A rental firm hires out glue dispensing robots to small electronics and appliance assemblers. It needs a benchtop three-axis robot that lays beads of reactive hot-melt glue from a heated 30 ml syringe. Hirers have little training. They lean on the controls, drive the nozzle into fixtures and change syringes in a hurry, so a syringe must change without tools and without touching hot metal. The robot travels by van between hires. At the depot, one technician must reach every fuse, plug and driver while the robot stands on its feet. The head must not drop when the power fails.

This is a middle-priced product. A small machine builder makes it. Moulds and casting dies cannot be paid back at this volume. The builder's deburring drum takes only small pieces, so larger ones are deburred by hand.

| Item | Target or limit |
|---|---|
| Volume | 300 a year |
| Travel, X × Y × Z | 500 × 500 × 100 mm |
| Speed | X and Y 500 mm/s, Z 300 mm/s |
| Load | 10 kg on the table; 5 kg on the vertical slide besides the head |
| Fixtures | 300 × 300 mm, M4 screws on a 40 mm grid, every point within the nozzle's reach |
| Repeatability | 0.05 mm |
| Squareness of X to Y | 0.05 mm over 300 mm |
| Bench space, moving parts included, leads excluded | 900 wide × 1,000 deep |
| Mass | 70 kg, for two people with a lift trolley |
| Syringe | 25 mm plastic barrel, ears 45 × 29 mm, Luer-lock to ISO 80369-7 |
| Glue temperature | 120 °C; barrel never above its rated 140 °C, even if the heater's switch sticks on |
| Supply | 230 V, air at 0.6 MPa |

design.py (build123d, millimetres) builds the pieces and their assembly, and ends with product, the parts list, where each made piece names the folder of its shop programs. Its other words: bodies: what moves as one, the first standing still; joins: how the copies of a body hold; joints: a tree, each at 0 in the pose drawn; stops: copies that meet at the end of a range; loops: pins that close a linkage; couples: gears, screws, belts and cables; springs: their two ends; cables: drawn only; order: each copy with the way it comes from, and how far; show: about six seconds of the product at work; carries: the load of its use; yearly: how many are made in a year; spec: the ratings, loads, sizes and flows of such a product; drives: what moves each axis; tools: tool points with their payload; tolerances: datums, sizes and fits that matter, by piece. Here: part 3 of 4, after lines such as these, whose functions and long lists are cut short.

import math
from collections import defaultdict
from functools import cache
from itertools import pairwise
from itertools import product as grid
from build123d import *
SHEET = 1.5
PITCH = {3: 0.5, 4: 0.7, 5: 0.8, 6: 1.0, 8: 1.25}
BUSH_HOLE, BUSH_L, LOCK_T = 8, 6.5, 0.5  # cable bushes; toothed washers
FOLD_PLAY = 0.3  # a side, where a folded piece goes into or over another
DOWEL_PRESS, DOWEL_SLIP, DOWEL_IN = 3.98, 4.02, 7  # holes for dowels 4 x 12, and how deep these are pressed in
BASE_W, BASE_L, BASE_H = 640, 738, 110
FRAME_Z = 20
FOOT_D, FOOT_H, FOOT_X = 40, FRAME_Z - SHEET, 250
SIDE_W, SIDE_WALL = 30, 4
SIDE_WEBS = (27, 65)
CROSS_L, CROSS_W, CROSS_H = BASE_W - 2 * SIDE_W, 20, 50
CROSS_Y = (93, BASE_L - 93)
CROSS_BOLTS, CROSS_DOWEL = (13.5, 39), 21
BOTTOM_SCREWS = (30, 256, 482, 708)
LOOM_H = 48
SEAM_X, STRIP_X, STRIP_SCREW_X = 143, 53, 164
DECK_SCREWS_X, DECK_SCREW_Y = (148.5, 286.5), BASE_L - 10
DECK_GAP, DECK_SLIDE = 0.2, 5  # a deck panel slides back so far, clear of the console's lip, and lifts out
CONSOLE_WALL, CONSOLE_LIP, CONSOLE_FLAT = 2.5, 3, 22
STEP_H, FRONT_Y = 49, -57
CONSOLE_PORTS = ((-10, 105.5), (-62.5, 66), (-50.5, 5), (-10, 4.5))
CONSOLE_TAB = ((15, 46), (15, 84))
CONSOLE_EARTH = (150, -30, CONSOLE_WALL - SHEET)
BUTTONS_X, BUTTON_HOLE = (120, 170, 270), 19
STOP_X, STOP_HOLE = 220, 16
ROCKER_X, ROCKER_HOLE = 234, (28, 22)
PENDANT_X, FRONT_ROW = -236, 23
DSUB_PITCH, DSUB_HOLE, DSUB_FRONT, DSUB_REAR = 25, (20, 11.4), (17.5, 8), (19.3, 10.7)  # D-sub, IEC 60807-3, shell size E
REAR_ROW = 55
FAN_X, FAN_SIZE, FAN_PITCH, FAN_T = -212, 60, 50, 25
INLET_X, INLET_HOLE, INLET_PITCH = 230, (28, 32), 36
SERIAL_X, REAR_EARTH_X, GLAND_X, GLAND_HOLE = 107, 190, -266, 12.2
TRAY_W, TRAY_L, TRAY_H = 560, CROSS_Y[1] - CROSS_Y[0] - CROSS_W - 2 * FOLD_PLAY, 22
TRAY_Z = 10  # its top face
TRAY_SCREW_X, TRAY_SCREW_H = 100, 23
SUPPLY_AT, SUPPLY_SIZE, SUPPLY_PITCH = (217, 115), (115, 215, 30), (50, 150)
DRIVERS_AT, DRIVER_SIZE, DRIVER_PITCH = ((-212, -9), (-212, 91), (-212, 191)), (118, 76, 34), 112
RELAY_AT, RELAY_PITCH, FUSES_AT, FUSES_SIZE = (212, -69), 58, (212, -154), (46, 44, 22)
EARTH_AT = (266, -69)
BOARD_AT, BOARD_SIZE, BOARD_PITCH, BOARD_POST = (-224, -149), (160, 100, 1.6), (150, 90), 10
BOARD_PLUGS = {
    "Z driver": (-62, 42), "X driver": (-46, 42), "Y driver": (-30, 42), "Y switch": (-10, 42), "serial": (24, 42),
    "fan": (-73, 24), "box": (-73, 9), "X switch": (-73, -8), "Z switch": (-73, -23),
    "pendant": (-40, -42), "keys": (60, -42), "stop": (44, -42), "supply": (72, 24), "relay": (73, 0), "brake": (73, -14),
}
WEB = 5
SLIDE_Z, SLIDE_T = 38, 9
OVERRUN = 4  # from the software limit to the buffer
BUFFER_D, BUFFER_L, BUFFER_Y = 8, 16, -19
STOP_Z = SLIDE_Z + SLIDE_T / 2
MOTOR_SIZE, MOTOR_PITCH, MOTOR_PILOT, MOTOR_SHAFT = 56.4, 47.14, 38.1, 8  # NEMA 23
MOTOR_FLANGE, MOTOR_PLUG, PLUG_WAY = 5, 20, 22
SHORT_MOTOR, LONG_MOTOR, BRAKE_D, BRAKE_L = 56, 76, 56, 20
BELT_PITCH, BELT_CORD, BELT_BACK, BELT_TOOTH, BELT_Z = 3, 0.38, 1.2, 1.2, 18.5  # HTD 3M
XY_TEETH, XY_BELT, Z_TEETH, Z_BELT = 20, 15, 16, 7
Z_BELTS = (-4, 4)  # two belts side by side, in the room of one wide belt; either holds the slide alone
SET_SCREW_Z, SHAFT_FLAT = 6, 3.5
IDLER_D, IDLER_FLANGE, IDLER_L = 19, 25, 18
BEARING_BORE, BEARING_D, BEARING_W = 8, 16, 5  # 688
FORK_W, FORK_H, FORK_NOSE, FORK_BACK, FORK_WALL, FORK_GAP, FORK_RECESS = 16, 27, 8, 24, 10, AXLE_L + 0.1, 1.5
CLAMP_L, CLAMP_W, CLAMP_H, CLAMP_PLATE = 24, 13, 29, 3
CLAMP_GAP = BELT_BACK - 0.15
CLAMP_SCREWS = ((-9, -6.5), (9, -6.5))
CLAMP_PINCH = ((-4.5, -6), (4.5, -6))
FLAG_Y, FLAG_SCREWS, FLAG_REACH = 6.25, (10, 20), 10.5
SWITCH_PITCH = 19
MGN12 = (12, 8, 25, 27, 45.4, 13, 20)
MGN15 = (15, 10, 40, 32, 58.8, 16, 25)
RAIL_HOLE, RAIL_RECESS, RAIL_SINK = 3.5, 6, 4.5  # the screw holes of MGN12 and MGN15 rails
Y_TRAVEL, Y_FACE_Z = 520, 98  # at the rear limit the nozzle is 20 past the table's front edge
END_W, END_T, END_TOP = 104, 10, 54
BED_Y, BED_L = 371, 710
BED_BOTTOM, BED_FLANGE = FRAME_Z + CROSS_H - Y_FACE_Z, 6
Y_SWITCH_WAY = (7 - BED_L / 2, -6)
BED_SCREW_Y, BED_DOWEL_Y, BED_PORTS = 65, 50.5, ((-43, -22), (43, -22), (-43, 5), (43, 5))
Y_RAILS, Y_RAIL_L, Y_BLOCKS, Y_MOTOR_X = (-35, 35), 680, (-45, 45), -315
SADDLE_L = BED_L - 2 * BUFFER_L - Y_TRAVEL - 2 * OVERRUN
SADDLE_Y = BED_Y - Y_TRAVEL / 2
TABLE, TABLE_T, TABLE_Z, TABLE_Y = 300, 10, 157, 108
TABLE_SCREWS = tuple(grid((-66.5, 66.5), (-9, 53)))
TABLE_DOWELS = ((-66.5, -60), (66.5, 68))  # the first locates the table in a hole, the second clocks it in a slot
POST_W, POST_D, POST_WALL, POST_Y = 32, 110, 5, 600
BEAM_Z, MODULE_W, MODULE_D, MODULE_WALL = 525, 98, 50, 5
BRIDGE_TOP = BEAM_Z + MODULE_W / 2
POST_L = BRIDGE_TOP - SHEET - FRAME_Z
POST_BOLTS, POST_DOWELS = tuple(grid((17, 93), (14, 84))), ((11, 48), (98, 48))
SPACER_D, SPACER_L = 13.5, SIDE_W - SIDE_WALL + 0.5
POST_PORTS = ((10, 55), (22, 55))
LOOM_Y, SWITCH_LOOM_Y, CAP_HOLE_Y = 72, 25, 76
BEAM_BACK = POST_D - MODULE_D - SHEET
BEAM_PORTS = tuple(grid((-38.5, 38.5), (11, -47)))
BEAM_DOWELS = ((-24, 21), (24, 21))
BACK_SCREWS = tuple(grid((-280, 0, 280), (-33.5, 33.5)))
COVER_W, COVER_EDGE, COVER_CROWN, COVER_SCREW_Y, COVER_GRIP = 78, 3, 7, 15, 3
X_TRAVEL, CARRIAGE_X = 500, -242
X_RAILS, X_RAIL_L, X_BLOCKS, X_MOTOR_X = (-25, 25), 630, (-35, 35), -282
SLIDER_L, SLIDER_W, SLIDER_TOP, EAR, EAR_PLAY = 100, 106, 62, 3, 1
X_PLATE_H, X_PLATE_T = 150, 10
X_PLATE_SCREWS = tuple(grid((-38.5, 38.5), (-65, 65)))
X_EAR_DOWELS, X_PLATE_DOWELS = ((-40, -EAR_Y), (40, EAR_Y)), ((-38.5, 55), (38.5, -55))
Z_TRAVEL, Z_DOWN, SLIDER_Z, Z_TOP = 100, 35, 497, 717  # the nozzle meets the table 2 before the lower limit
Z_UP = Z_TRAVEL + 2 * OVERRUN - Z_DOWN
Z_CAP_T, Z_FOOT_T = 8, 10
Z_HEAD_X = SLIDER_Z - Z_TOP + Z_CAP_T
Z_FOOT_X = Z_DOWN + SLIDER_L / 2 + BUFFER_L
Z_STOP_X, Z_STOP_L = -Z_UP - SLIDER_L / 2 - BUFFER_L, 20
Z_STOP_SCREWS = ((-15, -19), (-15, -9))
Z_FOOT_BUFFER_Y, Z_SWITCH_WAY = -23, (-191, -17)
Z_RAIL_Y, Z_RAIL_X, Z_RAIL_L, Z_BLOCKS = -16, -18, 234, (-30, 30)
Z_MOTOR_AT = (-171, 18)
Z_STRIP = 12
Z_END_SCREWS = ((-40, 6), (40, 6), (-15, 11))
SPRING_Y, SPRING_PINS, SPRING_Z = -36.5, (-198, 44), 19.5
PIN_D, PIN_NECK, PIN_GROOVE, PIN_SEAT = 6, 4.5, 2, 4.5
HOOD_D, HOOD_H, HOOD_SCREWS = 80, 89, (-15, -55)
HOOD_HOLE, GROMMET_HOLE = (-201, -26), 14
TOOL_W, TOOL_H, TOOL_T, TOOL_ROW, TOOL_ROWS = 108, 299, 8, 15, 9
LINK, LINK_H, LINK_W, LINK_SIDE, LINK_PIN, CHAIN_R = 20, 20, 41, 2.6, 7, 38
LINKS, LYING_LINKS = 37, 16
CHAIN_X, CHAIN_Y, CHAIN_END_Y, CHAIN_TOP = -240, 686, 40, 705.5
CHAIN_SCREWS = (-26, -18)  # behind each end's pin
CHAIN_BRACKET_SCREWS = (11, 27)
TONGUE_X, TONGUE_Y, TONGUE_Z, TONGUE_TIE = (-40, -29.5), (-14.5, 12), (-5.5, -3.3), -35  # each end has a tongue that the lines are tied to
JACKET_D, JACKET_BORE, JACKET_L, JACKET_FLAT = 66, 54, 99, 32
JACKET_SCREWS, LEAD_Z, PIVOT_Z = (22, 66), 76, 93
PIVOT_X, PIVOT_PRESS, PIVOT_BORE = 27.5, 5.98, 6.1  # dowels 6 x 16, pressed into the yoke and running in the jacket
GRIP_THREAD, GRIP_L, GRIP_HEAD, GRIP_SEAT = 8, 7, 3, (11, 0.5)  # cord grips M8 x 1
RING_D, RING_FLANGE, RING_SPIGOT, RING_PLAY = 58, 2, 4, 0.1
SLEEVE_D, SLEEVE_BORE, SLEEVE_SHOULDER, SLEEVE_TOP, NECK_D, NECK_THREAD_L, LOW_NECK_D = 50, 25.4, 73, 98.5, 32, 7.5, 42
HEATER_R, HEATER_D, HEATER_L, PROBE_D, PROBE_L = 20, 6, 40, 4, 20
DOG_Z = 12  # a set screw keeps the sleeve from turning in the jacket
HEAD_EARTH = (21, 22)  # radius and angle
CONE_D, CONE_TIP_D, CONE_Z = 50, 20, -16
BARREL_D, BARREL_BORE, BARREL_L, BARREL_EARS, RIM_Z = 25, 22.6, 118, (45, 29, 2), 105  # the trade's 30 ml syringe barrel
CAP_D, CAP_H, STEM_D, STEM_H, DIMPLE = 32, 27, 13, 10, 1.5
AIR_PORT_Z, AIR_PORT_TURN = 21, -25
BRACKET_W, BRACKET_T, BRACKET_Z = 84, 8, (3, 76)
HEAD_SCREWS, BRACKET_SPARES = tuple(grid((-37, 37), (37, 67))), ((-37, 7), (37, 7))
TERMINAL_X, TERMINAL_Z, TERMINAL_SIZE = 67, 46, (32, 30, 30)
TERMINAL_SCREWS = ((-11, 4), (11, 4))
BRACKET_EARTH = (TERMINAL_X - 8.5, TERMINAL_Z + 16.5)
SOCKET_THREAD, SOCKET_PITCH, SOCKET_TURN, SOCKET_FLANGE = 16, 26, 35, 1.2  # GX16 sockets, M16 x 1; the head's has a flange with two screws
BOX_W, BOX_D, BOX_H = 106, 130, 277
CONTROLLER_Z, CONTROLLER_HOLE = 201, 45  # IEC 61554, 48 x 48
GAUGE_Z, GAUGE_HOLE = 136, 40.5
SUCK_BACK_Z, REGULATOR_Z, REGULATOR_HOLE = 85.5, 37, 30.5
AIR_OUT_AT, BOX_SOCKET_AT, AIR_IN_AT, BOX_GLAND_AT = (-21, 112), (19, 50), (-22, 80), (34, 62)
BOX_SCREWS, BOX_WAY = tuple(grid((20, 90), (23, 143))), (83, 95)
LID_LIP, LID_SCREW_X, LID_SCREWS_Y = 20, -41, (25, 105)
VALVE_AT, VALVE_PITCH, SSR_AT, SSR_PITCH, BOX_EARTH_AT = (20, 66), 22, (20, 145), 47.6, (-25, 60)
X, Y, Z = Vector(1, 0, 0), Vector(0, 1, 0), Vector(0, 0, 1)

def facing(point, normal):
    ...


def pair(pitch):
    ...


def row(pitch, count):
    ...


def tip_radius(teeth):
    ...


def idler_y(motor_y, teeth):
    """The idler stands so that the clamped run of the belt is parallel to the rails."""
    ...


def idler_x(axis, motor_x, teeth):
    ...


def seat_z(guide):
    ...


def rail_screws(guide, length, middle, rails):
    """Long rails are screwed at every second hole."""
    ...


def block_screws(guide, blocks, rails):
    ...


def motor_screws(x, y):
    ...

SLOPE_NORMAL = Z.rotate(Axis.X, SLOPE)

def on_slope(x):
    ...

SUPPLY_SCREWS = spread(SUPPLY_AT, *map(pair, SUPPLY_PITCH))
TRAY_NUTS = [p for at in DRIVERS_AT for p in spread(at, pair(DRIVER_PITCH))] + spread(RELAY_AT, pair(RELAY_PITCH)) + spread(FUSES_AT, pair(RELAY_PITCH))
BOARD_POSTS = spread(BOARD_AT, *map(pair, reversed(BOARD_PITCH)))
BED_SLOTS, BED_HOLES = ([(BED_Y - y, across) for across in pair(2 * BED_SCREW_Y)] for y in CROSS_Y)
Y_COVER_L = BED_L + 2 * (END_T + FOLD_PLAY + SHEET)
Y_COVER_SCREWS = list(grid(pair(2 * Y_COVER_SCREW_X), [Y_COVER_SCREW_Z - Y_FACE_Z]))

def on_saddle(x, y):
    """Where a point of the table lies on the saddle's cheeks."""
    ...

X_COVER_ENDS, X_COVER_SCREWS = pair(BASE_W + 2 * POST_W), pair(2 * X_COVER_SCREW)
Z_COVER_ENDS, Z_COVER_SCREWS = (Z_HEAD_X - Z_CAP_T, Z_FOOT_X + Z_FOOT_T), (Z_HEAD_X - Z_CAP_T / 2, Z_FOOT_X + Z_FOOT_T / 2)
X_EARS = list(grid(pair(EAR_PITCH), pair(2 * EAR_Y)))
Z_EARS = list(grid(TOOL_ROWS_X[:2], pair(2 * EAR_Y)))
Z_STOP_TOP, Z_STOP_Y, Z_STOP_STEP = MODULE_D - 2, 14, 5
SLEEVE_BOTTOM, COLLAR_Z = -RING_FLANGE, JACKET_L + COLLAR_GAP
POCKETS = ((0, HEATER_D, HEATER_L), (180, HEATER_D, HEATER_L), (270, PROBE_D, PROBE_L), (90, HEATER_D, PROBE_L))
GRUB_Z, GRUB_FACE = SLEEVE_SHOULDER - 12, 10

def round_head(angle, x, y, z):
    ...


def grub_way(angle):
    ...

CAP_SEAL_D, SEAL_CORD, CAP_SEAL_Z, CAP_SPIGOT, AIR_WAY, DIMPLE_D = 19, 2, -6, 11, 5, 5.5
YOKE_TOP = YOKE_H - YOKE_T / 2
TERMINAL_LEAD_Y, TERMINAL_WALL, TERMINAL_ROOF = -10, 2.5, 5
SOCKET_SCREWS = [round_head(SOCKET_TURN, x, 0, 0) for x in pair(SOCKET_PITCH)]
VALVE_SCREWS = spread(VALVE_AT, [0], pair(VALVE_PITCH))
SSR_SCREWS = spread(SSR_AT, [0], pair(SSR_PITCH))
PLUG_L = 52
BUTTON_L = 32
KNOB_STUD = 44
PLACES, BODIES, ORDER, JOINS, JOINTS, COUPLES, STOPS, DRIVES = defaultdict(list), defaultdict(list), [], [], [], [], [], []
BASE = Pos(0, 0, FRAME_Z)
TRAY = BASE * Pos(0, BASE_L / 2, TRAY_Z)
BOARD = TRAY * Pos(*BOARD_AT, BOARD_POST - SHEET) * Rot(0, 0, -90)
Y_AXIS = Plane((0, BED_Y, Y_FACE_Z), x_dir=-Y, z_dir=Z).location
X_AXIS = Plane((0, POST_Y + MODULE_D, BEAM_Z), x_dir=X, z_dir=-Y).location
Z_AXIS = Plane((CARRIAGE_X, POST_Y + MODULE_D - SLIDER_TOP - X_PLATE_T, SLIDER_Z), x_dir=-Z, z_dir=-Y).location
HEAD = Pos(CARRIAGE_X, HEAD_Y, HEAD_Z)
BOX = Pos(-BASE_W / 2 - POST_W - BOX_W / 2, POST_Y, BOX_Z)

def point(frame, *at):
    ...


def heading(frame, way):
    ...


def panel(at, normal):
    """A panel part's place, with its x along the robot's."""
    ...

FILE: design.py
class Stage:
    """Assembly steps that share a frame and a body: on the robot itself or, with a name, on the bench beside it."""

    def __init__(self, frame, body="frame", name=None, steps=ORDER):
        self.frame, self.body, self.name, self.steps = frame, body, name, [] if name else steps

    def on(self, place=Pos(), body=None):
        return Stage(self.frame * place, body or self.body, steps=self.steps)

    def aside(self, name, place=Pos(), body=None):
        return Stage(self.frame * place, body or self.body, name)

    def copy(self, piece, place=Pos(), body=None):
        PLACES[piece].append(self.frame * place)
        BODIES[body or self.body].append(name := f"{piece}-{len(PLACES[piece])}")
        return name

    def step(self, names, way=None, travel=0):
        self.steps.append({"put": names, **({"from": heading(self.frame, way), "travel": travel} if way else {})})
        return names

    def put(self, piece, places=(Pos(),), way=None, travel=0, body=None):
        return self.step([self.copy(piece, place, body) for place in places], way, travel)

    def fit(self, group, way, travel):
        ORDER.append({"group": group.name, "steps": group.steps})
        self.step(["@" + group.name], way, travel)

    def screw(self, piece, points, normal, travel=25):
        return self.put(piece, [facing(p, normal) for p in points], normal, travel)

    def press(self, piece, points, normal, into, way=None, travel=20):
        names = self.put(piece, [facing(p, normal) for p in points], way or normal, travel)
        JOINS.extend([name, into, "press"] for name in names)
        return names

    def dowel(self, points, normal, into):
        self.press("Dowel", [Vector(p) - DOWEL_IN * normal for p in points], normal, into, travel=15)

    def lay(self, name, how):
        self.steps.append({"put": [name], "in_place": how})
        return name


def joint(name, kind, on, moves, frame, at, axis, **more):
    JOINTS.append({"name": name, "type": kind, "on": on, "moves": moves, "at": point(frame, *at), "axis": heading(frame, axis), **more})


def fit_guides(stage, axis, guide, length, middle, rails, blocks, slide):
    seat, size = seat_z(guide), guide[0]
    riders, batches = [], defaultdict(list)
    for y in rails:
        riders += stage.step([stage.copy(f"{axis} rail", Pos(middle, y, seat)), *(stage.copy(f"Block {size}", Pos(x, y, seat), slide) for x in blocks)], Z, 60)[1:]
    shifts = [d for d in (0, -20, 30, -40, 40, -65, -80, -160, 160) if all(abs(b + d - middle) + guide[4] / 2 < length / 2 for b in blocks)]
    for x, y in rail_screws(guide, length, middle, rails):
        batches[next(d for d in shifts if all(abs(b + d - x) > guide[4] / 2 + 3 for b in blocks))].append((x, y, seat + guide[1] - RAIL_SINK))
    for shift, spots in batches.items():  # the blocks are run aside for the screws under them
        stage.screw(f"Cap screw M3x{10 if guide is MGN12 else 12}", spots, Z)
        if shift:
            stage.steps[-1]["aside"] = {name: heading(stage.frame, shift * X) for name in riders}


def fit_motor(stage, axis, kind, at, turn, teeth, screw):
    rotor = f"{axis} rotor"
    motor = stage.aside(f"{axis} motor", Pos(*at, 0) * Rot(0, 0, turn))
    parts = [motor.copy(f"Motor {kind}"), motor.copy(f"Rotor {kind}", body=rotor)]
    motor.step(parts + ([motor.copy("Brake", Pos(0, 0, -SHORT_MOTOR))] if kind == "braked" else []))
    pulley = motor.put(f"Pulley {teeth}", way=Z, travel=30, body=rotor)
    for way in (X, Y):
        motor.on(body=rotor).screw("Set screw M4x5", [way * (SHAFT_FLAT + 5) + Z * SET_SCREW_Z], way)
    stage.fit(motor, -Z, 130)
    stage.screw(screw, [(x, y, -MOTOR_FLANGE) for x, y, _ in motor_screws(*at)], -Z, 90)
    joint(f"{axis} motor", "hinge", stage.body, rotor, stage.frame, (*at, 0), Z)
    return parts + pulley

def fit_belt(stage, axis, wall, wall_t, motor_at, teeth, body, x):
    """The limp, endless belt is laid over the pulley and into the open fork. The clamp is tightened on a slack run that is lifted out
    of the channel, and lowered with it. Then the idler goes into the loop, and one screw from the front closes the fork."""
    y = idler_y(motor_at[1], teeth)
    centre, turning = (idler_x(axis, motor_at[0], teeth), y, BELT_Z), f"{axis} idler"
    stage.screw("Button screw M5x30", [(wall + wall_t, y, BELT_Z)], X, 60)
    stage.screw("Nut M5", [(wall, y, BELT_Z)], -X)  # with each belt at 50 to 70 N, one nut locks the screw to the wall, the other locks the fork
    stage.put("Thin nut M5", [facing((centre[0] + FORK_BACK, y, BELT_Z), X)], -X, 25)
    stage.put("Idler fork", [Pos(*centre)], -X, 25)
    belts = [stage.lay(stage.copy(f"{axis} belt", Pos(0, 0, shift)), "wound") for shift in (Z_BELTS if axis == "Z" else [0])]
    jaws = stage.aside(f"{axis} belt clamp", Pos(x, motor_at[1] + tip_radius(teeth), SLIDE_Z), body)
    [clamp] = jaws.put("Belt clamp")
    jaws.put("Clamp plate", [Pos(0, CLAMP_GAP, 0)], Y, 15)
    jaws.screw("Cap screw M3x12", [(along, CLAMP_GAP + CLAMP_PLATE, z) for along, z in CLAMP_PINCH], Y)
    stage.fit(jaws, Z, 45)
    wheel = stage.aside(f"{axis} idler wheel", Pos(*centre))
    [idler] = wheel.put("Idler", body=turning)
    for way in (-Z, Z):
        if way == Z:
            wheel.put("Idler axle", way=Z, travel=25)
        seat = facing(way * (IDLER_L / 2 - BEARING_W), way)
        outer, _ = wheel.step([wheel.copy("Outer ring", seat, turning), wheel.copy("Inner ring", seat)], way, 20)
        JOINS.append([outer, idler, "press"])
    stage.fit(wheel, -X, 25)
    stage.screw("Button screw M4x25", [Vector(centre) + (FORK_H / 2 - FORK_RECESS) * Z], Z, 30)
    joint(f"{axis} idler", "hinge", stage.body, turning, stage.frame, centre, Z)
    return belts, clamp, idler


def fit_slide(stage, axis, piece, body, x, length, clamp_y, screws):
    slide = stage.aside(f"{axis} slide", Pos(x, 0, SLIDE_Z), body)
    [slider] = slide.put(piece)
    slide.put("Home flag", [Pos(-length / 2, 0, SLIDE_T)], Z, 30)
    slide.screw("Button screw M3x6", [(along - length / 2, FLAG_Y, SLIDE_T + SHEET) for along in FLAG_SCREWS], Z)
    if axis == "Z":
        slide.press("Spring pin", [(SPRING_PINS[1], SPRING_Y, 0)], -Z, slider)
    else:
        slide.dowel([(*p, SLIDER_TOP - SLIDE_Z) for p in X_EAR_DOWELS] if axis == "X" else [on_saddle(*p) for p in TABLE_DOWELS], Z, slider)
    stage.fit(slide, Z, 70)
    top = stage.on(Pos(x, 0, SLIDE_Z + SLIDE_T - 4), body)
    top.screw("Cap screw M3x8", [(along, across, 0) for along, across in screws], Z)
    top.screw("Cap screw M3x10", [(along, clamp_y + across, 0) for along, across in CLAMP_SCREWS], Z)
    return slider


def fit_ends(stage, home, far):
    """The home switch and a buffer at the motor's end, a second buffer at the idler's."""
    stage.put("Home switch", [Pos(home[0], 0, STOP_Z)], X, 8)
    stage.screw("Button screw M3x8", grid([home[0] + 3], pair(SWITCH_PITCH), [STOP_Z]), X, 10)
    return stage.screw("Buffer", [(*home, STOP_Z)], X, 7) + stage.screw("Buffer", [(*far, STOP_Z)], -X, 7)


def list_drive(stage, axis, body, x, sense, reach, teeth, motor, loop, slider, buffers, torque, speed):
    """Lists the axis; sense is 1 where it counts toward the idler, torque the motor's running and holding torque."""
    (belts, clamp, idler), lead = loop, teeth * BELT_PITCH
    joint(axis, "slide", stage.body, body, stage.frame, (x, 0, SLIDE_Z), sense * X, range=list(reach))
    STOPS.extend({"joint": axis, "at": at, "between": [slider, buffer]} for at, buffer in zip(reach[::sense], buffers))
    COUPLES.append({"follows": f"{axis} motor", "drive": axis, "ratio": -sense * 360 / lead, "between": [clamp, motor[2]], "belt": belts[0]})
    COUPLES.append({"follows": f"{axis} idler", "drive": f"{axis} motor", "between": [idler, motor[2]], "belt": belts[-1]})
    rated, peak = (round(1000 * t * math.tau / lead) for t in torque)
    DRIVES.append({"joint": axis, "by": motor[:2], "rated": rated, "peak": peak, "speed": speed, **({"brake": True} if axis == "Z" else {})})


def fit_dsub(stage, place, wall):
    socket = stage.on(place)
    socket.put("D-sub socket", way=Z, travel=25)
    socket.screw("Jack post", grid(pair(DSUB_PITCH), [0], [1]), Z)
    socket.screw("Nut M3", grid(pair(DSUB_PITCH), [0], [-wall]), -Z, 10)


def fit_gland(stage, place):
    stage.on(place).put("Gland", way=Z, travel=25)
    stage.on(place).screw("Thin nut M12", [(0, 0, -SHEET)], -Z, 15)


def fit_lug(stage, fastener, travel=15):
    """A ring lug on a toothed washer, which bites through the coat."""
    stage.put("Toothed washer", way=Z, travel=travel)
    stage.put("Earth lug", [Pos(0, 0, LOCK_T)], Z, travel)
    stage.screw(fastener, [(0, 0, LOCK_T + 0.8)], Z, travel)


def fit_earth(stage, place, sheet):
    """A stud pressed in from the far side of the sheet, with its lug and nut."""
    stage.on(place).press("Earth stud", [(0, 0, -SHEET)], Z, sheet, -Z)
    fit_lug(stage.on(place), "Nut M4")


robot = Stage(Pos())
base = robot.on(BASE)

# Frame
[left] = base.put("Left side", [Pos(-BASE_W / 2, 0, 0)])
for name, place in (("front", Pos(0, CROSS_Y[0], 0)), ("rear", Pos(0, CROSS_Y[1], 0) * Rot(0, 0, 180))):
    cross = base.aside(f"{name} cross member", place)
    [bar] = cross.put("Cross member")
    for end in (-1, 1):
        cross.dowel([(end * CROSS_L / 2, 0, CROSS_DOWEL)], end * X, bar)
    if name == "rear":
        cross.dowel([(BED_DOWEL_Y, 0, CROSS_H)], Z, bar)
    base.fit(cross, X, 30)
[right] = base.put("Right side", [Pos(BASE_W / 2, 0, 0)], X, 30)
for side, member in ((-1, left), (1, right)):
    base.screw("Cap screw M6x20", grid([side * (CROSS_L / 2 + SIDE_WALL)], CROSS_Y, CROSS_BOLTS), side * X, 55)
    base.dowel([(side * BASE_W / 2, POST_Y + y, h) for y, h in POST_DOWELS], side * X, member)

# Electrical tray
tray = robot.aside("tray", TRAY)
[sheet] = tray.put("Tray")
tray.press("Clinch nut M4", [(x, y, -SHEET) for x, y in TRAY_NUTS], -Z, sheet)
tray.press("Standoff", [(x, y, -SHEET) for x, y in BOARD_POSTS], Z, sheet, -Z)
fit_earth(tray, Pos(*EARTH_AT, 0) * Rot(0, 0, 90), sheet)
tray.put("Power supply", [Pos(*SUPPLY_AT, 0)], Z, 40)
tray.screw("Button screw M4x6", [(x, y, -SHEET) for x, y in SUPPLY_SCREWS], -Z)
tray.put("Stepper driver", [Pos(*at, 0) for at in DRIVERS_AT], Z, 40)
tray.put("Stop relay", [Pos(*RELAY_AT, 0)], Z, 40)
tray.put("Fuse block", [Pos(*FUSES_AT, 0)], Z, 40)
tray.screw("Cap screw M4x8", [(x, y, 3) for x, y in TRAY_NUTS], Z, 45)
tray.put("Controller board", [TRAY.inverse() * BOARD], Z, 40)
tray.screw("Button screw M3x8", [(x, y, BOARD_POST - SHEET + BOARD_SIZE[2]) for x, y in BOARD_POSTS], Z)
robot.fit(tray, Z, 110)
for end in (-1, 1):
    robot.on(TRAY).screw("Button screw M4x10", grid(pair(2 * TRAY_SCREW_X), [end * (TRAY_L / 2 - SHEET)], [TRAY_SCREW_H - TRAY_Z]), -end * Y)

# Y axis
bed, saddle_x = robot.aside("Y module", Y_AXIS), BED_Y - SADDLE_Y
[profile] = bed.put("Y bed")
bed.press("Cable bush", [(*Y_SWITCH_WAY, WEB)], Z, profile)
fit_guides(bed, "Y", MGN15, Y_RAIL_L, 0, Y_RAILS, [saddle_x + x for x in Y_BLOCKS], "table")
motor = fit_motor(bed, "Y", LONG_MOTOR, (Y_MOTOR_X, 0), 180, XY_TEETH, "Cap screw M4x10")
for turn in (0, 180):
    plate = bed.on(Rot(0, 0, turn) * Pos(BED_L / 2, 0, 0))
    plate.put("Y end plate", way=X, travel=20)
    plate.screw("Cap screw M5x16", [(END_T - 5.4, y, z) for y, z in BED_PORTS], X)
loop = fit_belt(bed, "Y", BED_L / 2, END_T, (Y_MOTOR_X, 0), XY_TEETH, "table", saddle_x)
buffers = fit_ends(bed, (-BED_L / 2, -BUFFER_Y), (BED_L / 2, BUFFER_Y))
slider = fit_slide(bed, "Y", "Saddle", "table", saddle_x, SADDLE_L, tip_radius(XY_TEETH), block_screws(MGN15, Y_BLOCKS, Y_RAILS))
Y_RANGE = tuple(saddle_x + x for x in pair(Y_TRAVEL + 2 * OVERRUN))
list_drive(bed, "Y", "table", saddle_x, -1, Y_RANGE, XY_TEETH, motor, loop, slider, buffers, (1.0, 2.0), 500)
robot.fit(bed, Z, 120)
# Once the bridge stands, the bed is squared to it with a dial gauge, and these screws are tightened to 6 N m.
robot.on(Y_AXIS).screw("Cap screw M6x16", [(x, y, BED_BOTTOM + BED_FLANGE) for x, y in BED_SLOTS + BED_HOLES], Z, 22)

# Bridge and X axis
posts = [BASE * Pos(side * BASE_W / 2, POST_Y, 0) for side in (-1, 1)]
beam = robot.aside("beam", X_AXIS)
[profile] = beam.put("Beam")
for end in (-1, 1):
    beam.dowel([(end * BASE_W / 2, y, z) for y, z in BEAM_DOWELS], end * X, profile)
fit_guides(beam, "X", MGN12, X_RAIL_L, 0, X_RAILS, [CARRIAGE_X + x for x in X_BLOCKS], "carriage")
motor = fit_motor(beam, "X", SHORT_MOTOR, (X_MOTOR_X, 0), 0, XY_TEETH, "Cap screw M4x10")
robot.put("Left post", posts[:1], -X, 30)
for side, place in zip((-1, 1), posts):
    post = robot.on(place)
    if side > 0:
        robot.fit(beam, X, 30)
        post.put("Right post", way=X, travel=30)
    post.screw("Cap screw M8x45", [(side * POST_WALL, y, h) for y, h in POST_BOLTS], side * X, 80)
    for piece, reach, travel in (("Post spacer", 0, 40), ("Washer M8", SPACER_L, 15), ("Nut M8", SPACER_L + 1.6, 15)):
        post.screw(piece, [(-side * (SIDE_WALL + reach), y, h) for y, h in POST_BOLTS], -side * X, travel)
base.press("Cable sleeve 35", [(SIDE_W - BASE_W / 2, POST_Y + SWITCH_LOOM_Y, LOOM_H)], X, left, travel=40)
bridge = robot.on(X_AXIS)
for end in (-1, 1):
    bridge.screw("Cap screw M8x25", [(end * (BASE_W / 2 + POST_WALL), y, z) for y, z in BEAM_PORTS], end * X, 60)
loop = fit_belt(bridge, "X", BASE_W / 2, POST_WALL, (X_MOTOR_X, 0), XY_TEETH, "carriage", CARRIAGE_X)
buffers = fit_ends(bridge, (-BASE_W / 2, BUFFER_Y), (BASE_W / 2, BUFFER_Y))
slider = fit_slide(bridge, "X", "X slider", "carriage", CARRIAGE_X, SLIDER_L, tip_radius(XY_TEETH), block_screws(MGN12, X_BLOCKS, X_RAILS))
X_RANGE = tuple(x - CARRIAGE_X for x in pair(X_TRAVEL + 2 * OVERRUN))
list_drive(bridge, "X", "carriage", CARRIAGE_X, 1, X_RANGE, XY_TEETH, motor, loop, slider, buffers, (0.7, 1.2), 500)
bridge.put("X cover", [Pos(0, 0, MODULE_D)], Z, 30)
bridge.screw("Cap screw M3x8", grid(X_COVER_SCREWS, pair(2 * COVER_SCREW_Y), [MODULE_D + COVER_GRIP]), Z)
bridge.put("Beam back", [Pos(0, 0, -BEAM_BACK)], -Z, 20)
bridge.screw("Button screw M3x6", [(x, y, -BEAM_BACK - SHEET) for x, y in BACK_SCREWS], -Z)
for side, place, piece in zip((-1, 1), posts, ("Left post cap", "Right post cap")):
    top = robot.on(place * Pos(side * POST_W / 2, 0, POST_L))
    [cap] = top.put(piece, way=Z, travel=20)
    top.screw("Button screw M4x10", [(x - POST_W / 2, y, SHEET) for x, y in POST_PORTS], Z)
    if side < 0:
        JOINS.append([*top.screw("Grommet", [(0, CAP_HOLE_Y, SHEET)], Z), cap, "snap"])
carriage = bridge.on(Pos(CARRIAGE_X, 0, SLIDER_TOP), "carriage")
[plate] = carriage.put("X plate", way=Z, travel=20)
carriage.dowel([(x, y, X_PLATE_T) for x, y in X_PLATE_DOWELS], Z, plate)
carriage.screw("Cap screw M4x16", [(x, y, X_PLATE_T - 4.4) for x, y in X_EARS], Z)

# Z axis
unit = robot.aside("Z unit", Z_AXIS, "carriage")
[profile] = unit.put("Z body")
unit.press("Spring pin", [(SPRING_PINS[0], SPRING_Y, Z_STRIP)], Z, profile)
SPRING_ENDS = [(x, SPRING_Y, SPRING_Z) for x in (SPRING_PINS[0] + PIN_D / 2, SPRING_PINS[1] - PIN_D / 2)]
unit.put("Balance spring", [facing(SPRING_ENDS[0], X)], Z, 40)  # hooked on this pin; once the slider is on, a puller draws the other hook onto that
fit_guides(unit, "Z", MGN15, Z_RAIL_L, Z_RAIL_X, [Z_RAIL_Y], Z_BLOCKS, "head")
motor = fit_motor(unit, "Z", "braked", Z_MOTOR_AT, 90, Z_TEETH, "Cap screw M4x12")
[stop] = unit.put("Z stop", [Pos(Z_STOP_X, 0, 0)], Z, 40)
unit.press("Cable sleeve 20", [(Z_STOP_X - Z_STOP_L, 0, STOP_Z)], -X, stop, travel=22)
unit.screw("Cap screw M3x25", [(Z_STOP_X + x, y, Z_STOP_TOP - 8) for x, y in Z_STOP_SCREWS], Z, 40)
unit.put("Z cap", [Pos(Z_HEAD_X, 0, 0)], -X, 20)
unit.screw("Cap screw M4x10", [(Z_HEAD_X - Z_CAP_T + 4.4, y, z) for y, z in Z_END_SCREWS], -X)
unit.put("Z foot", [Pos(Z_FOOT_X, 0, 0)], X, 20)
unit.screw("Cap screw M4x10", [(Z_FOOT_X + Z_FOOT_T - 6, y, z) for y, z in Z_END_SCREWS], X)
loop = fit_belt(unit, "Z", Z_FOOT_X, Z_FOOT_T, Z_MOTOR_AT, Z_TEETH, "head", 0)
buffers = fit_ends(unit, (Z_STOP_X, BUFFER_Y), (Z_FOOT_X, Z_FOOT_BUFFER_Y))
slider = fit_slide(unit, "Z", "Z slider", "head", 0, SLIDER_L, Z_MOTOR_AT[1] + tip_radius(Z_TEETH), block_screws(MGN15, Z_BLOCKS, [Z_RAIL_Y]))
list_drive(unit, "Z", "head", 0, -1, (-Z_DOWN, Z_UP), Z_TEETH, motor, loop, slider, buffers, (0.7, 1.2), 300)
unit.put("Z cover", [Pos(0, 0, MODULE_D)], Z, 30)
unit.screw("Cap screw M3x8", grid(Z_COVER_SCREWS, pair(2 * COVER_SCREW_Y), [MODULE_D + COVER_GRIP]), Z)
hood = unit.on(Pos(Z_COVER_ENDS[0], 0, 0))
[sheet] = hood.put("Motor hood", way=-Z, travel=90)
JOINS.append([*unit.screw("Grommet", [(*HOOD_HOLE, -HOOD_D)], -Z), sheet, "snap"])
for side in (-1, 1):
    hood.screw("Button screw M3x6", grid([Z_CAP_T / 2], [side * MODULE_W / 2], HOOD_SCREWS), side * Y)
hood.put("Chain bracket", [Pos(0, 0, -HOOD_D)], -Z, 20)
hood.screw("Button screw M3x8", grid([Z_CAP_T / 2], CHAIN_BRACKET_SCREWS, [-HOOD_D - SHEET]), -Z)
robot.fit(unit, -Y, 150)
carriage.screw("Cap screw M5x20", [(x, y, 0) for x, y in X_PLATE_SCREWS], -Z)


# Drag chain
def chain_headings(x):
    """The links' headings with the carriage moved by x: flat on the beam, round the bend, then in an even arch to the carriage."""
    goal = complex(CARRIAGE_X + x + CHAIN_END_Y - CHAIN_X, CHAIN_TOP - BRIDGE_TOP - LINK_H / 2)

    def headings(flat, bent):
        arch = (math.pi - bent) / (LINKS * LINK - flat - bent * CHAIN_R)
        runs = [(k + 0.5) * LINK - flat for k in range(LINKS)]
        return [max(0, min(s / CHAIN_R, bent + (s - bent * CHAIN_R) * arch)) for s in runs]

    flat, bent = (LINKS * LINK + goal.real) / 2 - 65, 2.5
    for _ in range(200):
        miss = goal - sum(LINK * complex(math.cos(a), math.sin(a)) for a in headings(flat, bent))
        flat, bent = flat + miss.real / 3, bent - miss.imag / 300
    return [math.degrees(a) for a in headings(flat, bent)]


def chain_turns(x):
    return [b - a for a, b in pairwise([0, *chain_headings(x)])]


def link_body(k):
    return "frame" if k < LYING_LINKS else f"link {k + 1}"


LINK_PLACES = [Pos(CHAIN_X, CHAIN_Y, BRIDGE_TOP + LINK_H / 2)]
for turn in chain_turns(0):
    LINK_PLACES[-1] *= Rot(0, -turn, 0)
    LINK_PLACES.append(LINK_PLACES[-1] * Pos(LINK, 0, 0))
CHAIN_END, CHAIN_ENDS = Pos(CARRIAGE_X + CHAIN_END_Y, CHAIN_Y, CHAIN_TOP), []
for piece, place, body in (("Chain fixed end", LINK_PLACES[0], "frame"), ("Chain moving end", CHAIN_END, "carriage")):
    end = robot.on(place, body)
    CHAIN_ENDS.append((end, *end.put(piece, way=Y, travel=50)))
    end.screw("Flat screw M3x8", grid(CHAIN_SCREWS, [0], [2.5 - LINK_H / 2]), Z)
end.screw("Nut M3", grid(CHAIN_SCREWS, [0], [-LINK_H / 2 - SHEET]), -Z)
for k, (place, turn) in enumerate(zip(LINK_PLACES, chain_turns(0))):
    robot.lay(robot.copy("Chain link", place, link_body(k)), "threaded")  # the links snap onto each other's pins
    if k >= LYING_LINKS:
        joint(f"chain {k + 1}", "hinge", link_body(k - 1), link_body(k), place, (0, 0, 0), -Y, range=[round(-2 - turn, 1), round(31 - turn, 1)], limp=True)

# Deck, console and panels
for side in (-1, 1):
    half = base.on(Pos(0, BASE_L / 2, CROSS_H) * Rot(0, 0, 90 - side * 90))
    half.put("Centre strip", way=-side * Y, travel=BASE_L)
    half.screw("Cap screw M5x12", grid([STRIP_SCREW_X], pair(CROSS_Y[1] - CROSS_Y[0]), [4]), Z)

console = base.aside("console")
[profile] = console.put("Console")
earth = console.on(Pos(CONSOLE_EARTH))
earth.screw("Button screw M4x8", [(0, 0, -CONSOLE_WALL)], -Z)
fit_lug(earth, "Nut M4")
for x in BUTTONS_X:
    button = console.on(panel(on_slope(x), SLOPE_NORMAL))
    button.step([button.copy("Button housing"), button.copy("Button face")], Z, 40)
    button.screw("Button nut", [(0, 0, -CONSOLE_WALL)], -Z, 35)
button = console.on(panel(on_slope(STOP_X), SLOPE_NORMAL))
button.step([button.copy("Stop switch"), button.copy("Stop mushroom")], Z, 40)
button.screw("Stop nut", [(0, 0, -CONSOLE_WALL)], -Z, 35)
rocker = console.on(panel((ROCKER_X, FRONT_Y, FRONT_ROW), -Y))
JOINS.append([rocker.step([rocker.copy("Rocker housing"), rocker.copy("Rocker")], Z, 35)[0], profile, "snap"])
PENDANT = panel((PENDANT_X, FRONT_Y, FRONT_ROW), -Y)
fit_dsub(console, PENDANT, CONSOLE_WALL)
for side in (-1, 1):
    console.put("Console end", [Pos(side * (BASE_W + SHEET) / 2 - SHEET / 2, 0, 0)], side * X, 20)
    console.screw("Button screw M4x10", [(side * (BASE_W / 2 + SHEET), y, h) for y, h in CONSOLE_PORTS], side * X)
base.fit(console, -Y, 40)
for side in (-1, 1):
    base.screw("Button screw M4x6", [(side * (BASE_W / 2 + SHEET), y, h) for y, h in CONSOLE_TAB], side * X)

rear = base.aside("rear panel", Pos(0, BASE_L, 0))
[sheet] = rear.put("Rear panel")
fit_earth(rear, panel((REAR_EARTH_X, 0, REAR_ROW), -Y) * Rot(0, 0, 90), sheet)
fan = rear.on(panel((FAN_X, 0, REAR_ROW), Y))
fan.put("Fan", way=-Z, travel=30)
fan.screw("Button screw M4x30", grid(pair(FAN_PITCH), pair(FAN_PITCH), [SHEET]), Z, 35)
fan.screw("Nut M4", grid(pair(FAN_PITCH), pair(FAN_PITCH), [-FAN_T]), -Z)
inlet = rear.on(panel((INLET_X, SHEET, REAR_ROW), Y) * Rot(0, 0, 180))
inlet.put("Mains inlet", way=Z, travel=35)
inlet.screw("Button screw M3x8", grid(pair(INLET_PITCH), [0], [2.5]), Z)
inlet.screw("Nut M3", grid(pair(INLET_PITCH), [0], [-SHEET]), -Z, 35)
fit_dsub(rear, panel((SERIAL_X, SHEET, REAR_ROW), Y) * Rot(0, 0, 180), SHEET)
fit_gland(rear, panel((GLAND_X, SHEET, REAR_ROW), Y))
base.fit(rear, Y, 40)
base.screw("Button screw M4x10", grid(pair(BASE_W - SIDE_W), [BASE_L + SHEET], SIDE_WEBS), Y)
for side in (-1, 1):  # the deck is closed last, when all is wired and tried
    turned_over = Rot(0, 90 - side * 90, 0)
    panels = [base.copy("Deck panel", Pos(side * SEAM_X, 0, BASE_H - SHEET / 2) * turned_over)]
    ORDER.append({"put": panels, "path": [[0, DECK_SLIDE - 1, 0], [0, 0, 10]]})
    base.put("Deck strip", [Pos(0, 0, BASE_H + SHEET / 2) * turned_over], Z, 10)
base.screw("Button screw M3x8", [(side * x, DECK_SCREW_Y, BASE_H + SHEET) for side, x in grid((-1, 1), DECK_SCREWS_X)], Z)
base.put("Bottom panel", way=-Z, travel=10)
for piece, under in (("Toothed washer", SHEET), ("Button screw M4x8", SHEET + LOCK_T)):
    base.screw(piece, grid(pair(BASE_W - SIDE_W), BOTTOM_SCREWS, [-under]), -Z)
base.put("Foot", [Pos(x, y, -SHEET) for x, y in grid(pair(2 * FOOT_X), CROSS_Y)], -Z, 20)

robot.on(Y_AXIS).put("Y cover", way=Z, travel=30)
for end in (-1, 1):
    robot.on(Y_AXIS).screw("Button screw M4x8", [(end * Y_COVER_L / 2, y, z) for y, z in Y_COVER_SCREWS], end * X)
table = robot.on(Pos(0, 0, TABLE_Z), "table")
table.put("Table", [Pos(0, TABLE_Y, 0)], Z, 20)
table.screw("Cap screw M5x16", [(x, TABLE_Y + y, TABLE_T - 5.4) for x, y in TABLE_SCREWS], Z)

# Head
tool = robot.on(Z_AXIS * Pos(0, 0, SLIDER_TOP), "head")
tool.put("Tool plate", way=Z, travel=20)
tool.screw("Cap screw M4x12", [(x, y, TOOL_T - 4.4) for x, y in Z_EARS], Z)
core = robot.aside("heat sleeve", HEAD, "head")
core.put("Heat sleeve")
for piece, (angle, d, depth) in zip(("Heater", "Heater", "Temperature probe", "Thermal fuse"), POCKETS):
    pocket = core.on(Pos(round_head(angle, HEATER_R, 0, 0)))
    pocket.put(piece, [Pos(0, 0, SLEEVE_SHOULDER - depth)], Z, 75)
    pocket.screw("Set screw M3x6", [(d / 2 - 0.02 + 6) * grub_way(angle) + GRUB_Z * Z], grub_way(angle))
HEAD_LUG = Rot(0, 0, HEAD_EARTH[1]) * Pos(HEAD_EARTH[0], 0, SLEEVE_SHOULDER) * Rot(0, 0, 114)
fit_lug(core.on(HEAD_LUG), "Button screw M4x6", 40)
head = robot.aside("head", HEAD, "head")
head.put("Jacket")
head.screw("Cord grip", [(JACKET_D / 2 - GRIP_SEAT[1], 0, LEAD_Z)], X)
head.put("Insulating ring", way=-Z, travel=15)
head.fit(core, Z, 105)
head.screw("Set screw M4x10", [(0, JACKET_FLAT - 0.2, DOG_Z)], Y)
head.put("Nozzle cone", way=-Z, travel=15)
head.put("Insulating nut", [Pos(0, 0, JACKET_L - RING_FLANGE) * Rot(180, 0, 0)], Z, 15)
back = head.on(Pos(0, JACKET_FLAT, 0))
back.put("Head bracket", way=Y, travel=15)
for piece, sunk in (("Toothed washer", 4.4 + LOCK_T), ("Cap screw M4x8", 4.4)):
    back.screw(piece, grid([0], [BRACKET_T - sunk], JACKET_SCREWS), Y)
BRACKET_LUG = panel((BRACKET_EARTH[0], JACKET_FLAT, BRACKET_EARTH[1]), -Y)
fit_lug(head.on(BRACKET_LUG), "Button screw M4x6")
TERMINAL = Pos(TERMINAL_X, JACKET_FLAT, TERMINAL_Z)
HEAD_SOCKET = TERMINAL * Pos(0, -TERMINAL_SIZE[1] / 2, TERMINAL_SIZE[2])
head.put("Terminal box", [TERMINAL], -Y, 15)
head.on(TERMINAL).screw("Cord grip", [(0, TERMINAL_LEAD_Y, 0)], -Z)
for piece, sunk in (("Toothed washer M3", 3.4 + LOCK_T), ("Cap screw M3x10", 3.4)):
    head.on(TERMINAL).screw(piece, [(x, BRACKET_T - sunk, z) for x, z in TERMINAL_SCREWS], Y)
head.put("Round socket", [HEAD_SOCKET], Z, 15)  # soldered to the cores outside the box, and lowered in without turning
head.on(HEAD_SOCKET).screw("Button screw M3x6", [spot + SOCKET_FLANGE * Z for spot in SOCKET_SCREWS], Z)
charge = head.aside("cap and syringe")
cap = charge.on(Pos(0, 0, RIM_Z) * Rot(0, 0, AIR_PORT_TURN))
[metal] = cap.put("Air cap")
cap.put("Cap seal", [Pos(0, 0, CAP_SEAL_Z)], -Z, 10)
ELBOW = Plane((0, CAP_D / 2 - 1, AIR_PORT_Z), x_dir=-X, z_dir=Y).location
cap.put("Elbow", [ELBOW], Y, 15)
JOINS.append([*cap.put("Cap grip", way=-Z, travel=40), metal, "press"])
charge.put("Collar", [Pos(0, 0, COLLAR_Z)], -Z, 20)
syringe, _ = charge.step([charge.copy("Cartridge"), charge.copy("Piston", Pos(0, 0, 80))], -Z, 20)
charge.steps[-1]["turn"] = {"at": point(HEAD, 0, 0, 0), "axis": [0, 0, 1], "angle": 90}
charge.press("Nozzle", [(0, 0, CONE_Z)], Z, syringe, -Z, 15)  # the Luer taper wedges; the lugs draw it up in the lock collar's thread
head.fit(charge, Z, 135)
[yoke] = head.put("Yoke", [Pos(0, 0, PIVOT_Z)], -Y, 50, "yoke")
for side in (-1, 1):
    head.on(body="yoke").press("Pivot pin", [(side * PIVOT_X, 0, PIVOT_Z)], side * X, yoke)
knob = head.on(Pos(0, 0, RIM_Z + CAP_H + STEM_H - DIMPLE + KNOB_STUD), "knob")
knob.step([knob.copy("Knob stud"), knob.copy("Star knob")], Z, 40)
joint("yoke", "hinge", "head", "yoke", HEAD, (0, 0, PIVOT_Z), X, range=[-15, 135], after={"clamp": 1440}, holds_by=["Knob stud-1", "Air cap-1"])
joint("clamp", "screw", "yoke", "knob", HEAD, (0, 0, PIVOT_Z + YOKE_TOP), Z, range=[0, 42 * 360], pitch=PITCH[5], comes_out=True)
mount = robot.on(HEAD, "head")
mount.put("Insulating block", [Pos(0, JACKET_FLAT + BRACKET_T, 0)], -Y, 15)
mount.fit(head, -Y, 30)
mount.screw("Cap screw M4x25", [(x, JACKET_FLAT, z) for x, z in HEAD_SCREWS], -Y, 30)
mount.put("Round coupler", [HEAD_SOCKET], Z, 10)

# Control box
box = robot.on(BOX)
[sheet] = box.put("Control box", way=-X, travel=20)
box.screw("Button screw M5x8", [(BOX_W / 2 - SHEET, y, z) for y, z in BOX_SCREWS], -X, 110)
box.press("Cable bush", [(BOX_W / 2 - SHEET, *BOX_WAY)], -X, "Left post-1")
fit_earth(box, panel((BOX_EARTH_AT[0], BOX_D - SHEET, BOX_EARTH_AT[1]), -Y) * Rot(0, 0, 90), sheet)
box.put("Air valve", [panel((VALVE_AT[0], BOX_D - SHEET, VALVE_AT[1]), Y) * Rot(0, 0, 180)], -Y, 30)
box.put("Heater relay", [panel((SSR_AT[0], BOX_D - SHEET, SSR_AT[1]), Y)], -X, 100)
box.screw("Button screw M4x8", [(x, BOX_D, z) for x, z in VALVE_SCREWS + SSR_SCREWS], Y)
box.screw("Nut M4", [(x, BOX_D - SHEET - 3, z) for x, z in SSR_SCREWS], -Y)
fit_gland(box, facing((*BOX_GLAND_AT, 0), -Z))
part = box.on(panel((0, 0, REGULATOR_Z), -Y))
part.step([part.copy("Regulator"), part.copy("Regulator knob")], -Z, 42)
part.put("Regulator ring", way=Z, travel=45)
part = box.on(panel((0, 0, SUCK_BACK_Z), -Y))
part.step([part.copy("Suck-back valve"), part.copy("Suck-back knob")], -Z, 25)
part.put("Fitting nut", way=Z, travel=25)

part = box.on(facing((*AIR_IN_AT, 0), -Z))
part.put("Air filter", way=-Z, travel=12)
part.put("Fitting nut", way=Z, travel=15)
part = box.on(Pos(*AIR_OUT_AT, BOX_H))
part.put("Bulkhead", way=Z, travel=25)
part.screw("Fitting nut", [(0, 0, -SHEET)], -Z, 22)
part = box.on(Pos(*BOX_SOCKET_AT, BOX_H))
part.put("Round outlet", way=Z, travel=15)
part.screw("Socket nut", [(0, 0, -SHEET)], -Z, 15)
part.put("Round plug", way=Z, travel=10)
part = box.on(panel((0, 0, GAUGE_Z), -Y))
case, dial, needle, glass = part.step([part.copy(piece) for piece in ("Gauge case", "Gauge dial", "Gauge needle", "Gauge glass")], Z, 40)
JOINS.extend([[dial, case, "press"], [needle, dial, "press"], [glass, case, "press"]])
JOINS.append([*part.screw("Gauge clip", [(0, 0, -SHEET)], -Z, 36), case, "clamp"])
part = box.on(panel((0, 0, CONTROLLER_Z), -Y))
[clip] = part.put("Controller clip", [Pos(0, 0, -SHEET)], -X, 85)
face = [*(part.copy("Display", Pos(0, y, 7.4)) for y in (12, 0)), *(part.copy("Key", Pos(x, -13, 7.4)) for x in row(10.5, 4))]
JOINS.append([clip, part.step([part.copy("Temperature controller"), *face], Z, 105)[0], "clamp"])
lid = box.aside("box lid")
[sheet] = lid.put("Box lid")
for face, way in ((0, -Z), (BOX_H, Z)):
    lid.press("Clinch nut M3", [Vector(LID_SCREW_X, y, face) - (2 * SHEET + FOLD_PLAY) * way for y in LID_SCREWS_Y], -way, sheet)
box.fit(lid, -X, 30)
for face, way in ((0, -Z), (BOX_H, Z)):
    for piece, lift in (("Toothed washer M3", 0), ("Button screw M3x6", LOCK_T)):
        box.screw(piece, [Vector(LID_SCREW_X, y, face) + lift * way for y in LID_SCREWS_Y], way)
base.put("Pendant plug", [PENDANT], -Y, 15)


# Cables and tubes
#
# 230 V, 3 A: inlet with its 4 A fuse, two-pole rocker, then the power supply and, from its terminals, the lead to the control box.
#   Rear panel, tray, console, supply, control box, heat sleeve and head bracket each have an earth lug or terminal (0.75 mm2 in the head);
#   the frame, the bottom panel, the box's lid, the jacket and the terminal box are bonded through screws on toothed washers, in bare threads.
#   In the base the mains cores run in sleeves, a second insulation under the deck; these are not drawn
# Heat, 230 V, 0.9 A: the temperature controller reads the Pt100 probe (its leads add 0.5 K) and switches the solid-state relay; the thermal fuse
#   lies in series with both 100 W heaters. The head's cable is polyurethane chain cable for bends of 5 d, with three cores of 0.75 mm2 and a
#   screened pair; it is laid into the opened chain with its plugs on and tied at both of the chain's ends. The wires in the head are PTFE.
#   The set point is limited to 125 C. The live core runs from the solid-state relay through the controller's alarm contact to the head. The contact
#   guards the syringe: it opens at 129 C, on a probe fault and without power, and an alarm stays until it is reset. The fuse is for a runaway only.
# 24 V, 14.6 A from the power supply, on 2.5 mm2 as far as the fuse block: 2 A for the controller board and, behind both poles of the stop
#   relay, 5 A for each driver. From there on the cores are 0.75 mm2.
#   Each driver (4.2 A peak) feeds its motor (3 A at most) by a four-core cable of 0.75 mm2, and takes step, direction and enable from the board.
#   The Y motor's lead is fixed to the motor and plugs into its driver, as a plug inside the bed would be out of reach.
#   The cables to board, drivers, motors, brake, home switches, relay coil, fan and valve each hold all their cores in one sheath
#   The leads of the home switches and the valve are threaded with their crimped contacts bare, which are then clicked into the plugs' housings.
# Stop: the mushroom's contact feeds the relay's coil, the Z brake and the air valve, so it cuts the drives, drops the brake and vents the cartridge.
# Board: 24 V outputs for brake (0.3 A), relay, air valve and fan, inputs for three home switches and three buttons, RS-232 for the pendant and
#   the rear port. Its own rails are 5 V, 1 A and 3.3 V, 0.2 A. The axes run open loop.
#   With the full 5 kg the controller keeps Z to 1 m/s2.
# Air, 0.6 MPa: filter, regulator with gauge, 3/2 valve, bulkhead, drag chain, air cap; the valve vents into the suck-back valve's ejector.
#   The plastic barrel keeps the cap near 60 C; the tube to it is soft polyamide for 100 C.

CABLES = []
LIVE, NEUTRAL, EARTH, PLUS = "brown plastic", "blue plastic", "#9cc01e plastic", "red plastic"
SHEATH, GREY, TUBE = "black rubber", "grey plastic", "#eeeee6 plastic"
MAINS_WIRE, BEND_RATIO = 2.4, 3.6


def at(body, frame, *stations):
    """Stations of (place, heading) on one body."""
    return [[body, point(frame, *place), heading(frame, Vector(way).normalized())] for place, way in stations]


def laid(d, *corners, body="frame", frame=Pos()):
    """Straight runs with a round bend at each corner."""
    corners = [Vector(p) for p in corners]
    ways = [(b - a).normalized() for a, b in pairwise(corners)]
    stations = [(corners[0], ways[0])]
    for corner, (before, after) in zip(corners[1:], pairwise(ways)):
        reach = BEND_RATIO * d * math.tan(math.radians(before.get_angle(after)) / 2)
        stations += [(corner - reach * before, before), (corner + reach * after, after)]
    return at(body, frame, *stations, (corners[-1], ways[-1]))


def cable(d, finish, *runs):
    CABLES.append({"d": d, "finish": finish, "through": [station for run in runs for station in run]})


def wire(d, finish, *corners, **where):
    cable(d, finish, laid(d, *corners, **where))


def plug(name, height, shift=0):
    """Straight up from a plug on the board."""
    x, y, z = point(BOARD, *BOARD_PLUGS[name], BOARD_SIZE[2])
    return (x, y + shift, z), (x, y + shift, height)


def through_chain(y):
    lane = y - CHAIN_Y
    links = [at(link_body(k), LINK_PLACES[k], ((LINK / 2, lane, 0), X)) for k in (0, *range(LYING_LINKS - 1, LINKS))]
    return [station for link in links for station in link] + at("carriage", CHAIN_END, ((-15, lane, 0), -X), ((TONGUE_TIE - 2, lane, 0), -X))


SUPPLY_Y = BASE_L / 2 + SUPPLY_AT[1] - SUPPLY_SIZE[1] / 2
TERMINALS = dict(zip(("+ board", "+ spare", "+", "- spare", "- second spare", "-", "PE", "N", "L"), (SUPPLY_AT[0] + x for x in row(9.5, 9))))
DRIVER_Y = {axis: BASE_L / 2 + y - DRIVER_SIZE[1] / 2 for axis, (_, y) in zip("ZXY", DRIVERS_AT)}
RELAY_Y, INLET_Y, ROCKER_Y, ROW_Z = BASE_L / 2 + RELAY_AT[1], BASE_L + SHEET - 28, FRONT_Y + 26, FRAME_Z + REAR_ROW
FUSES_X, FUSES_Y, LOW = FUSES_AT[0] - FUSES_SIZE[0] / 2, BASE_L / 2 + FUSES_AT[1], 44  # cables cross under the Y bed from LOW up
LUG = point(TRAY, EARTH_AT[0], EARTH_AT[1] + 17, 2.2 + LOCK_T)
POST_X, MOTOR_LANE, SWITCH_LANE, AIR_LANE, HEAT_LANE = -(BASE_W + POST_W) / 2, 674, 678.5, 686.5, 694.5
CHAIN_Z = BRIDGE_TOP + LINK_H / 2


def terminal(name, y, z=LOW):
    """Straight out of a terminal of the power supply."""
    return (TERMINALS[name], SUPPLY_Y, z), (TERMINALS[name], y, z)


def driver(axis, x, height):
    """Straight up from a driver's terminal block, at x from its middle."""
    return [(DRIVERS_AT[0][0] + x, DRIVER_Y[axis] + 4.5, z) for z in (56, height)]


def motor_lead(axis, y, height, low):
    """From a driver to the rear, and down."""
    start, above = driver(axis, 28, height)
    return start, above, (start[0], y, height), (start[0], y, low)


# Mains
for finish, name, side, lane, y in ((LIVE, "L", 7, 276, 60), (NEUTRAL, "N", -7, 271, 54)):
    pole, x = ROCKER_X + side, TERMINALS[name]
    wire(MAINS_WIRE, finish, (INLET_X + side, INLET_Y, 79), (INLET_X + side, 675, 79), (lane, 640, 79), (lane, 135, 79), (pole, 100, 79), (pole, 70, 79), (pole, 20, 48), (pole, ROCKER_Y, 48))
    wire(MAINS_WIRE, finish, *terminal(name, 120), (x, 120, 74), (x, y, 74), (x, y, 38), (pole, 25, 38), (pole, ROCKER_Y, 38))
REAR_LUG = (REAR_EARTH_X, BASE_L - 2.2 - LOCK_T, ROW_Z + 17)
wire(MAINS_WIRE, EARTH, (INLET_X, INLET_Y, 84), (INLET_X, 698, 84), (210, 698, 112), (*REAR_LUG[:2], 112), REAR_LUG)
wire(MAINS_WIRE, EARTH, REAR_LUG, (*REAR_LUG[:2], 106), (182, 700, 106), (LUG[0], 610, 90), (LUG[0], 360, 90), (LUG[0], 360, LUG[2]), LUG)
wire(MAINS_WIRE, EARTH, *terminal("PE", 345, 36), (LUG[0], 345, LUG[2]), LUG)
CONSOLE_LUG = point(BASE * Pos(CONSOLE_EARTH), 17, 0, 2.2 + LOCK_T)
wire(MAINS_WIRE, EARTH, LUG, (LUG[0], 330, LUG[2]), (LUG[0], 330, 86), (LUG[0], 165, 86), (186, 110, 86), (186, CONSOLE_LUG[1], 75), (186, *CONSOLE_LUG[1:]), CONSOLE_LUG)
cable(
    6.5, SHEATH,
    laid(6.5, (TERMINALS["N"], SUPPLY_Y + 7, 50), (TERMINALS["N"], SUPPLY_Y + 7, 100), (205, 350, 100), (205, 350, 52), (-60, 350, 52), (-60, 616, 52),
         (-215, 616, 52), (-215, 616, 100), (GLAND_X, 655, 98), (GLAND_X, 685, 98), (GLAND_X, 715, ROW_Z), (GLAND_X, BASE_L + 26, ROW_Z)),
    at("frame", Pos(), ((-300, 798, 82), (-1, 0, 0.2)), ((-358, 765, 108), (-0.5, -0.7, 0.45)), ((-378, 705, 170), (0, -0.5, 1))),
    at("frame", BOX, ((*BOX_GLAND_AT, -26), Z), ((*BOX_GLAND_AT, 4), Z)),
)

# 24 V
FUSES_BACK = FUSES_Y + FUSES_SIZE[1] / 2
wire(3, PLUS, *terminal("+", RELAY_Y + 15))
wire(3, PLUS, (RELAY_AT[0], RELAY_Y - 15, LOW), (RELAY_AT[0], FUSES_BACK, LOW))
wire(3, PLUS, *terminal("+ board", 275), (FUSES_X + 8, 255, LOW), (FUSES_X + 8, FUSES_BACK, LOW))
wire(3, SHEATH, *terminal("-", 355), *((TERMINALS["-"], y, z) for y, z in ((330, 66), (275, 66), (252, LOW), (FUSES_BACK, LOW))))
for axis, y, lane in (("Z", FUSES_Y + 6, -124), ("X", FUSES_Y + 12, -116), ("Y", FUSES_Y + 18, -108)):
    face = DRIVER_Y[axis]
    wire(4, SHEATH, (FUSES_X, y, LOW), (lane, y, LOW), (lane, face - 16, LOW), (-178, face - 16, LOW), (-178, face, LOW))
end, above = plug("supply", 58)
wire(4, SHEATH, (FUSES_X, FUSES_Y - 10, LOW), (-80, FUSES_Y - 10, LOW), (-130, end[1], 58), above, end)
end, above = plug("relay", 60)
wire(3, GREY, end, above, (end[0], 122, 60), (150, 122, 60), (150, RELAY_Y - 10, 54), (RELAY_AT[0] - 23, RELAY_Y - 10, 54))
end, above = plug("fan", 118)
wire(3, SHEATH, end, above, (end[0], BASE_L - 13, 118), (end[0], BASE_L - 13, ROW_Z + FAN_SIZE / 2))

# Console and ports
for x, name, shift, lane, y in ((BUTTONS_X[0], "keys", -5, -214, 24), (BUTTONS_X[1], "keys", 0, -209, 30), (STOP_X, "stop", 0, -199, 36), (BUTTONS_X[2], "keys", 5, -204, 42)):
    for finish, side in ((PLUS, 1), (GREY, -1)):
        back, below = (Vector(point(BASE, *on_slope(x + 3 * side))) - depth * SLOPE_NORMAL for depth in (BUTTON_L, BUTTON_L + 42))
        (end, above), run = plug(name, 86, shift + 1.25 * side), lane + 1.25 * side
        wire(1.6, finish, end, above, (run, end[1], 86), (run, y + side, 86), (run, y + side, below.Z), (below.X, y + side, below.Z), below, back)
PENDANT_Z = FRAME_Z + FRONT_ROW
wire(5, GREY, *plug("pendant", 94), (PENDANT_X, 40, 94), (PENDANT_X, 40, PENDANT_Z), (PENDANT_X, FRONT_Y + 10, PENDANT_Z))
end, above = plug("serial", 62)
wire(4, GREY, end, above, (115, end[1], 62), (115, end[1], 100), (SERIAL_X, 670, 100), (SERIAL_X, 700, ROW_Z), (SERIAL_X, BASE_L + SHEET - 10, ROW_Z))
cable(6, "#f08c1e plastic", at("frame", Pos(PENDANT_X, FRONT_Y - PLUG_L, 0), ((0, 0, PENDANT_Z), -Y), ((1, -26, 26), (0, -0.6, -1)), ((8, -60, 3), (0.15, -1, 0)), ((17, -110, 3), (0.15, -1, 0))))

# Drives and home switches
for axis, height in zip("ZXY", (78, 86, 94)):
    wire(4, GREY, *plug(f"{axis} driver", height), *reversed(driver(axis, -10, height)))
Y_PLUG = point(Y_AXIS, Y_MOTOR_X + MOTOR_SIZE / 2 + 3, 0, -MOTOR_PLUG)
wire(5, SHEATH, *motor_lead("Y", 606, 92, 40), (0, 606, 40), (0, 606, Y_PLUG[2]), Y_PLUG)
Y_SWITCH = point(Y_AXIS, *Y_SWITCH_WAY, STOP_Z - 3.5)
end, above = plug("Y switch", 58)
wire(3, GREY, end, above, (-80, end[1], 58), (-80, end[1], 112), (-80, Y_SWITCH[1], 112), (-80, Y_SWITCH[1], 60), (*Y_SWITCH[:2], 60), Y_SWITCH)
X_PLUG = point(X_AXIS, X_MOTOR_X - MOTOR_SIZE / 2 - 3, 0, -MOTOR_PLUG)
wire(5, SHEATH, *motor_lead("X", 668, 104, 64), (POST_X, 668, 64), (POST_X, 668, X_PLUG[2]), X_PLUG)
X_SWITCH, LOOM_Z = point(X_AXIS, -BASE_W / 2, 0, STOP_Z), FRAME_Z + LOOM_H
wire(3, GREY, *plug("X switch", LOOM_Z), (-266, 325, LOOM_Z), (-266, POST_Y + SWITCH_LOOM_Y, LOOM_Z), (POST_X - 2, POST_Y + SWITCH_LOOM_Y, LOOM_Z), (POST_X - 2, *X_SWITCH[1:]), X_SWITCH)


def up_to_chain(y, z, shift=0, lane=None):
    x, lane, top = POST_X + shift, lane or y, CHAIN_Z + 12 - shift
    return (x, y, z), (x, y, top), (-303, lane, top), (-283, lane, CHAIN_Z), (CHAIN_X - 20, lane, CHAIN_Z)


Z_PLUG = point(Z_AXIS, Z_MOTOR_AT[0], Z_MOTOR_AT[1] - MOTOR_SIZE / 2 - 3, -MOTOR_PLUG)
Z_WAY, Z_SWITCH = point(Z_AXIS, *Z_SWITCH_WAY, 0), point(Z_AXIS, Z_STOP_X, 0, STOP_Z)
HOOD_X, _, HOOD_Z = point(Z_AXIS, *HOOD_HOLE, -HOOD_D)
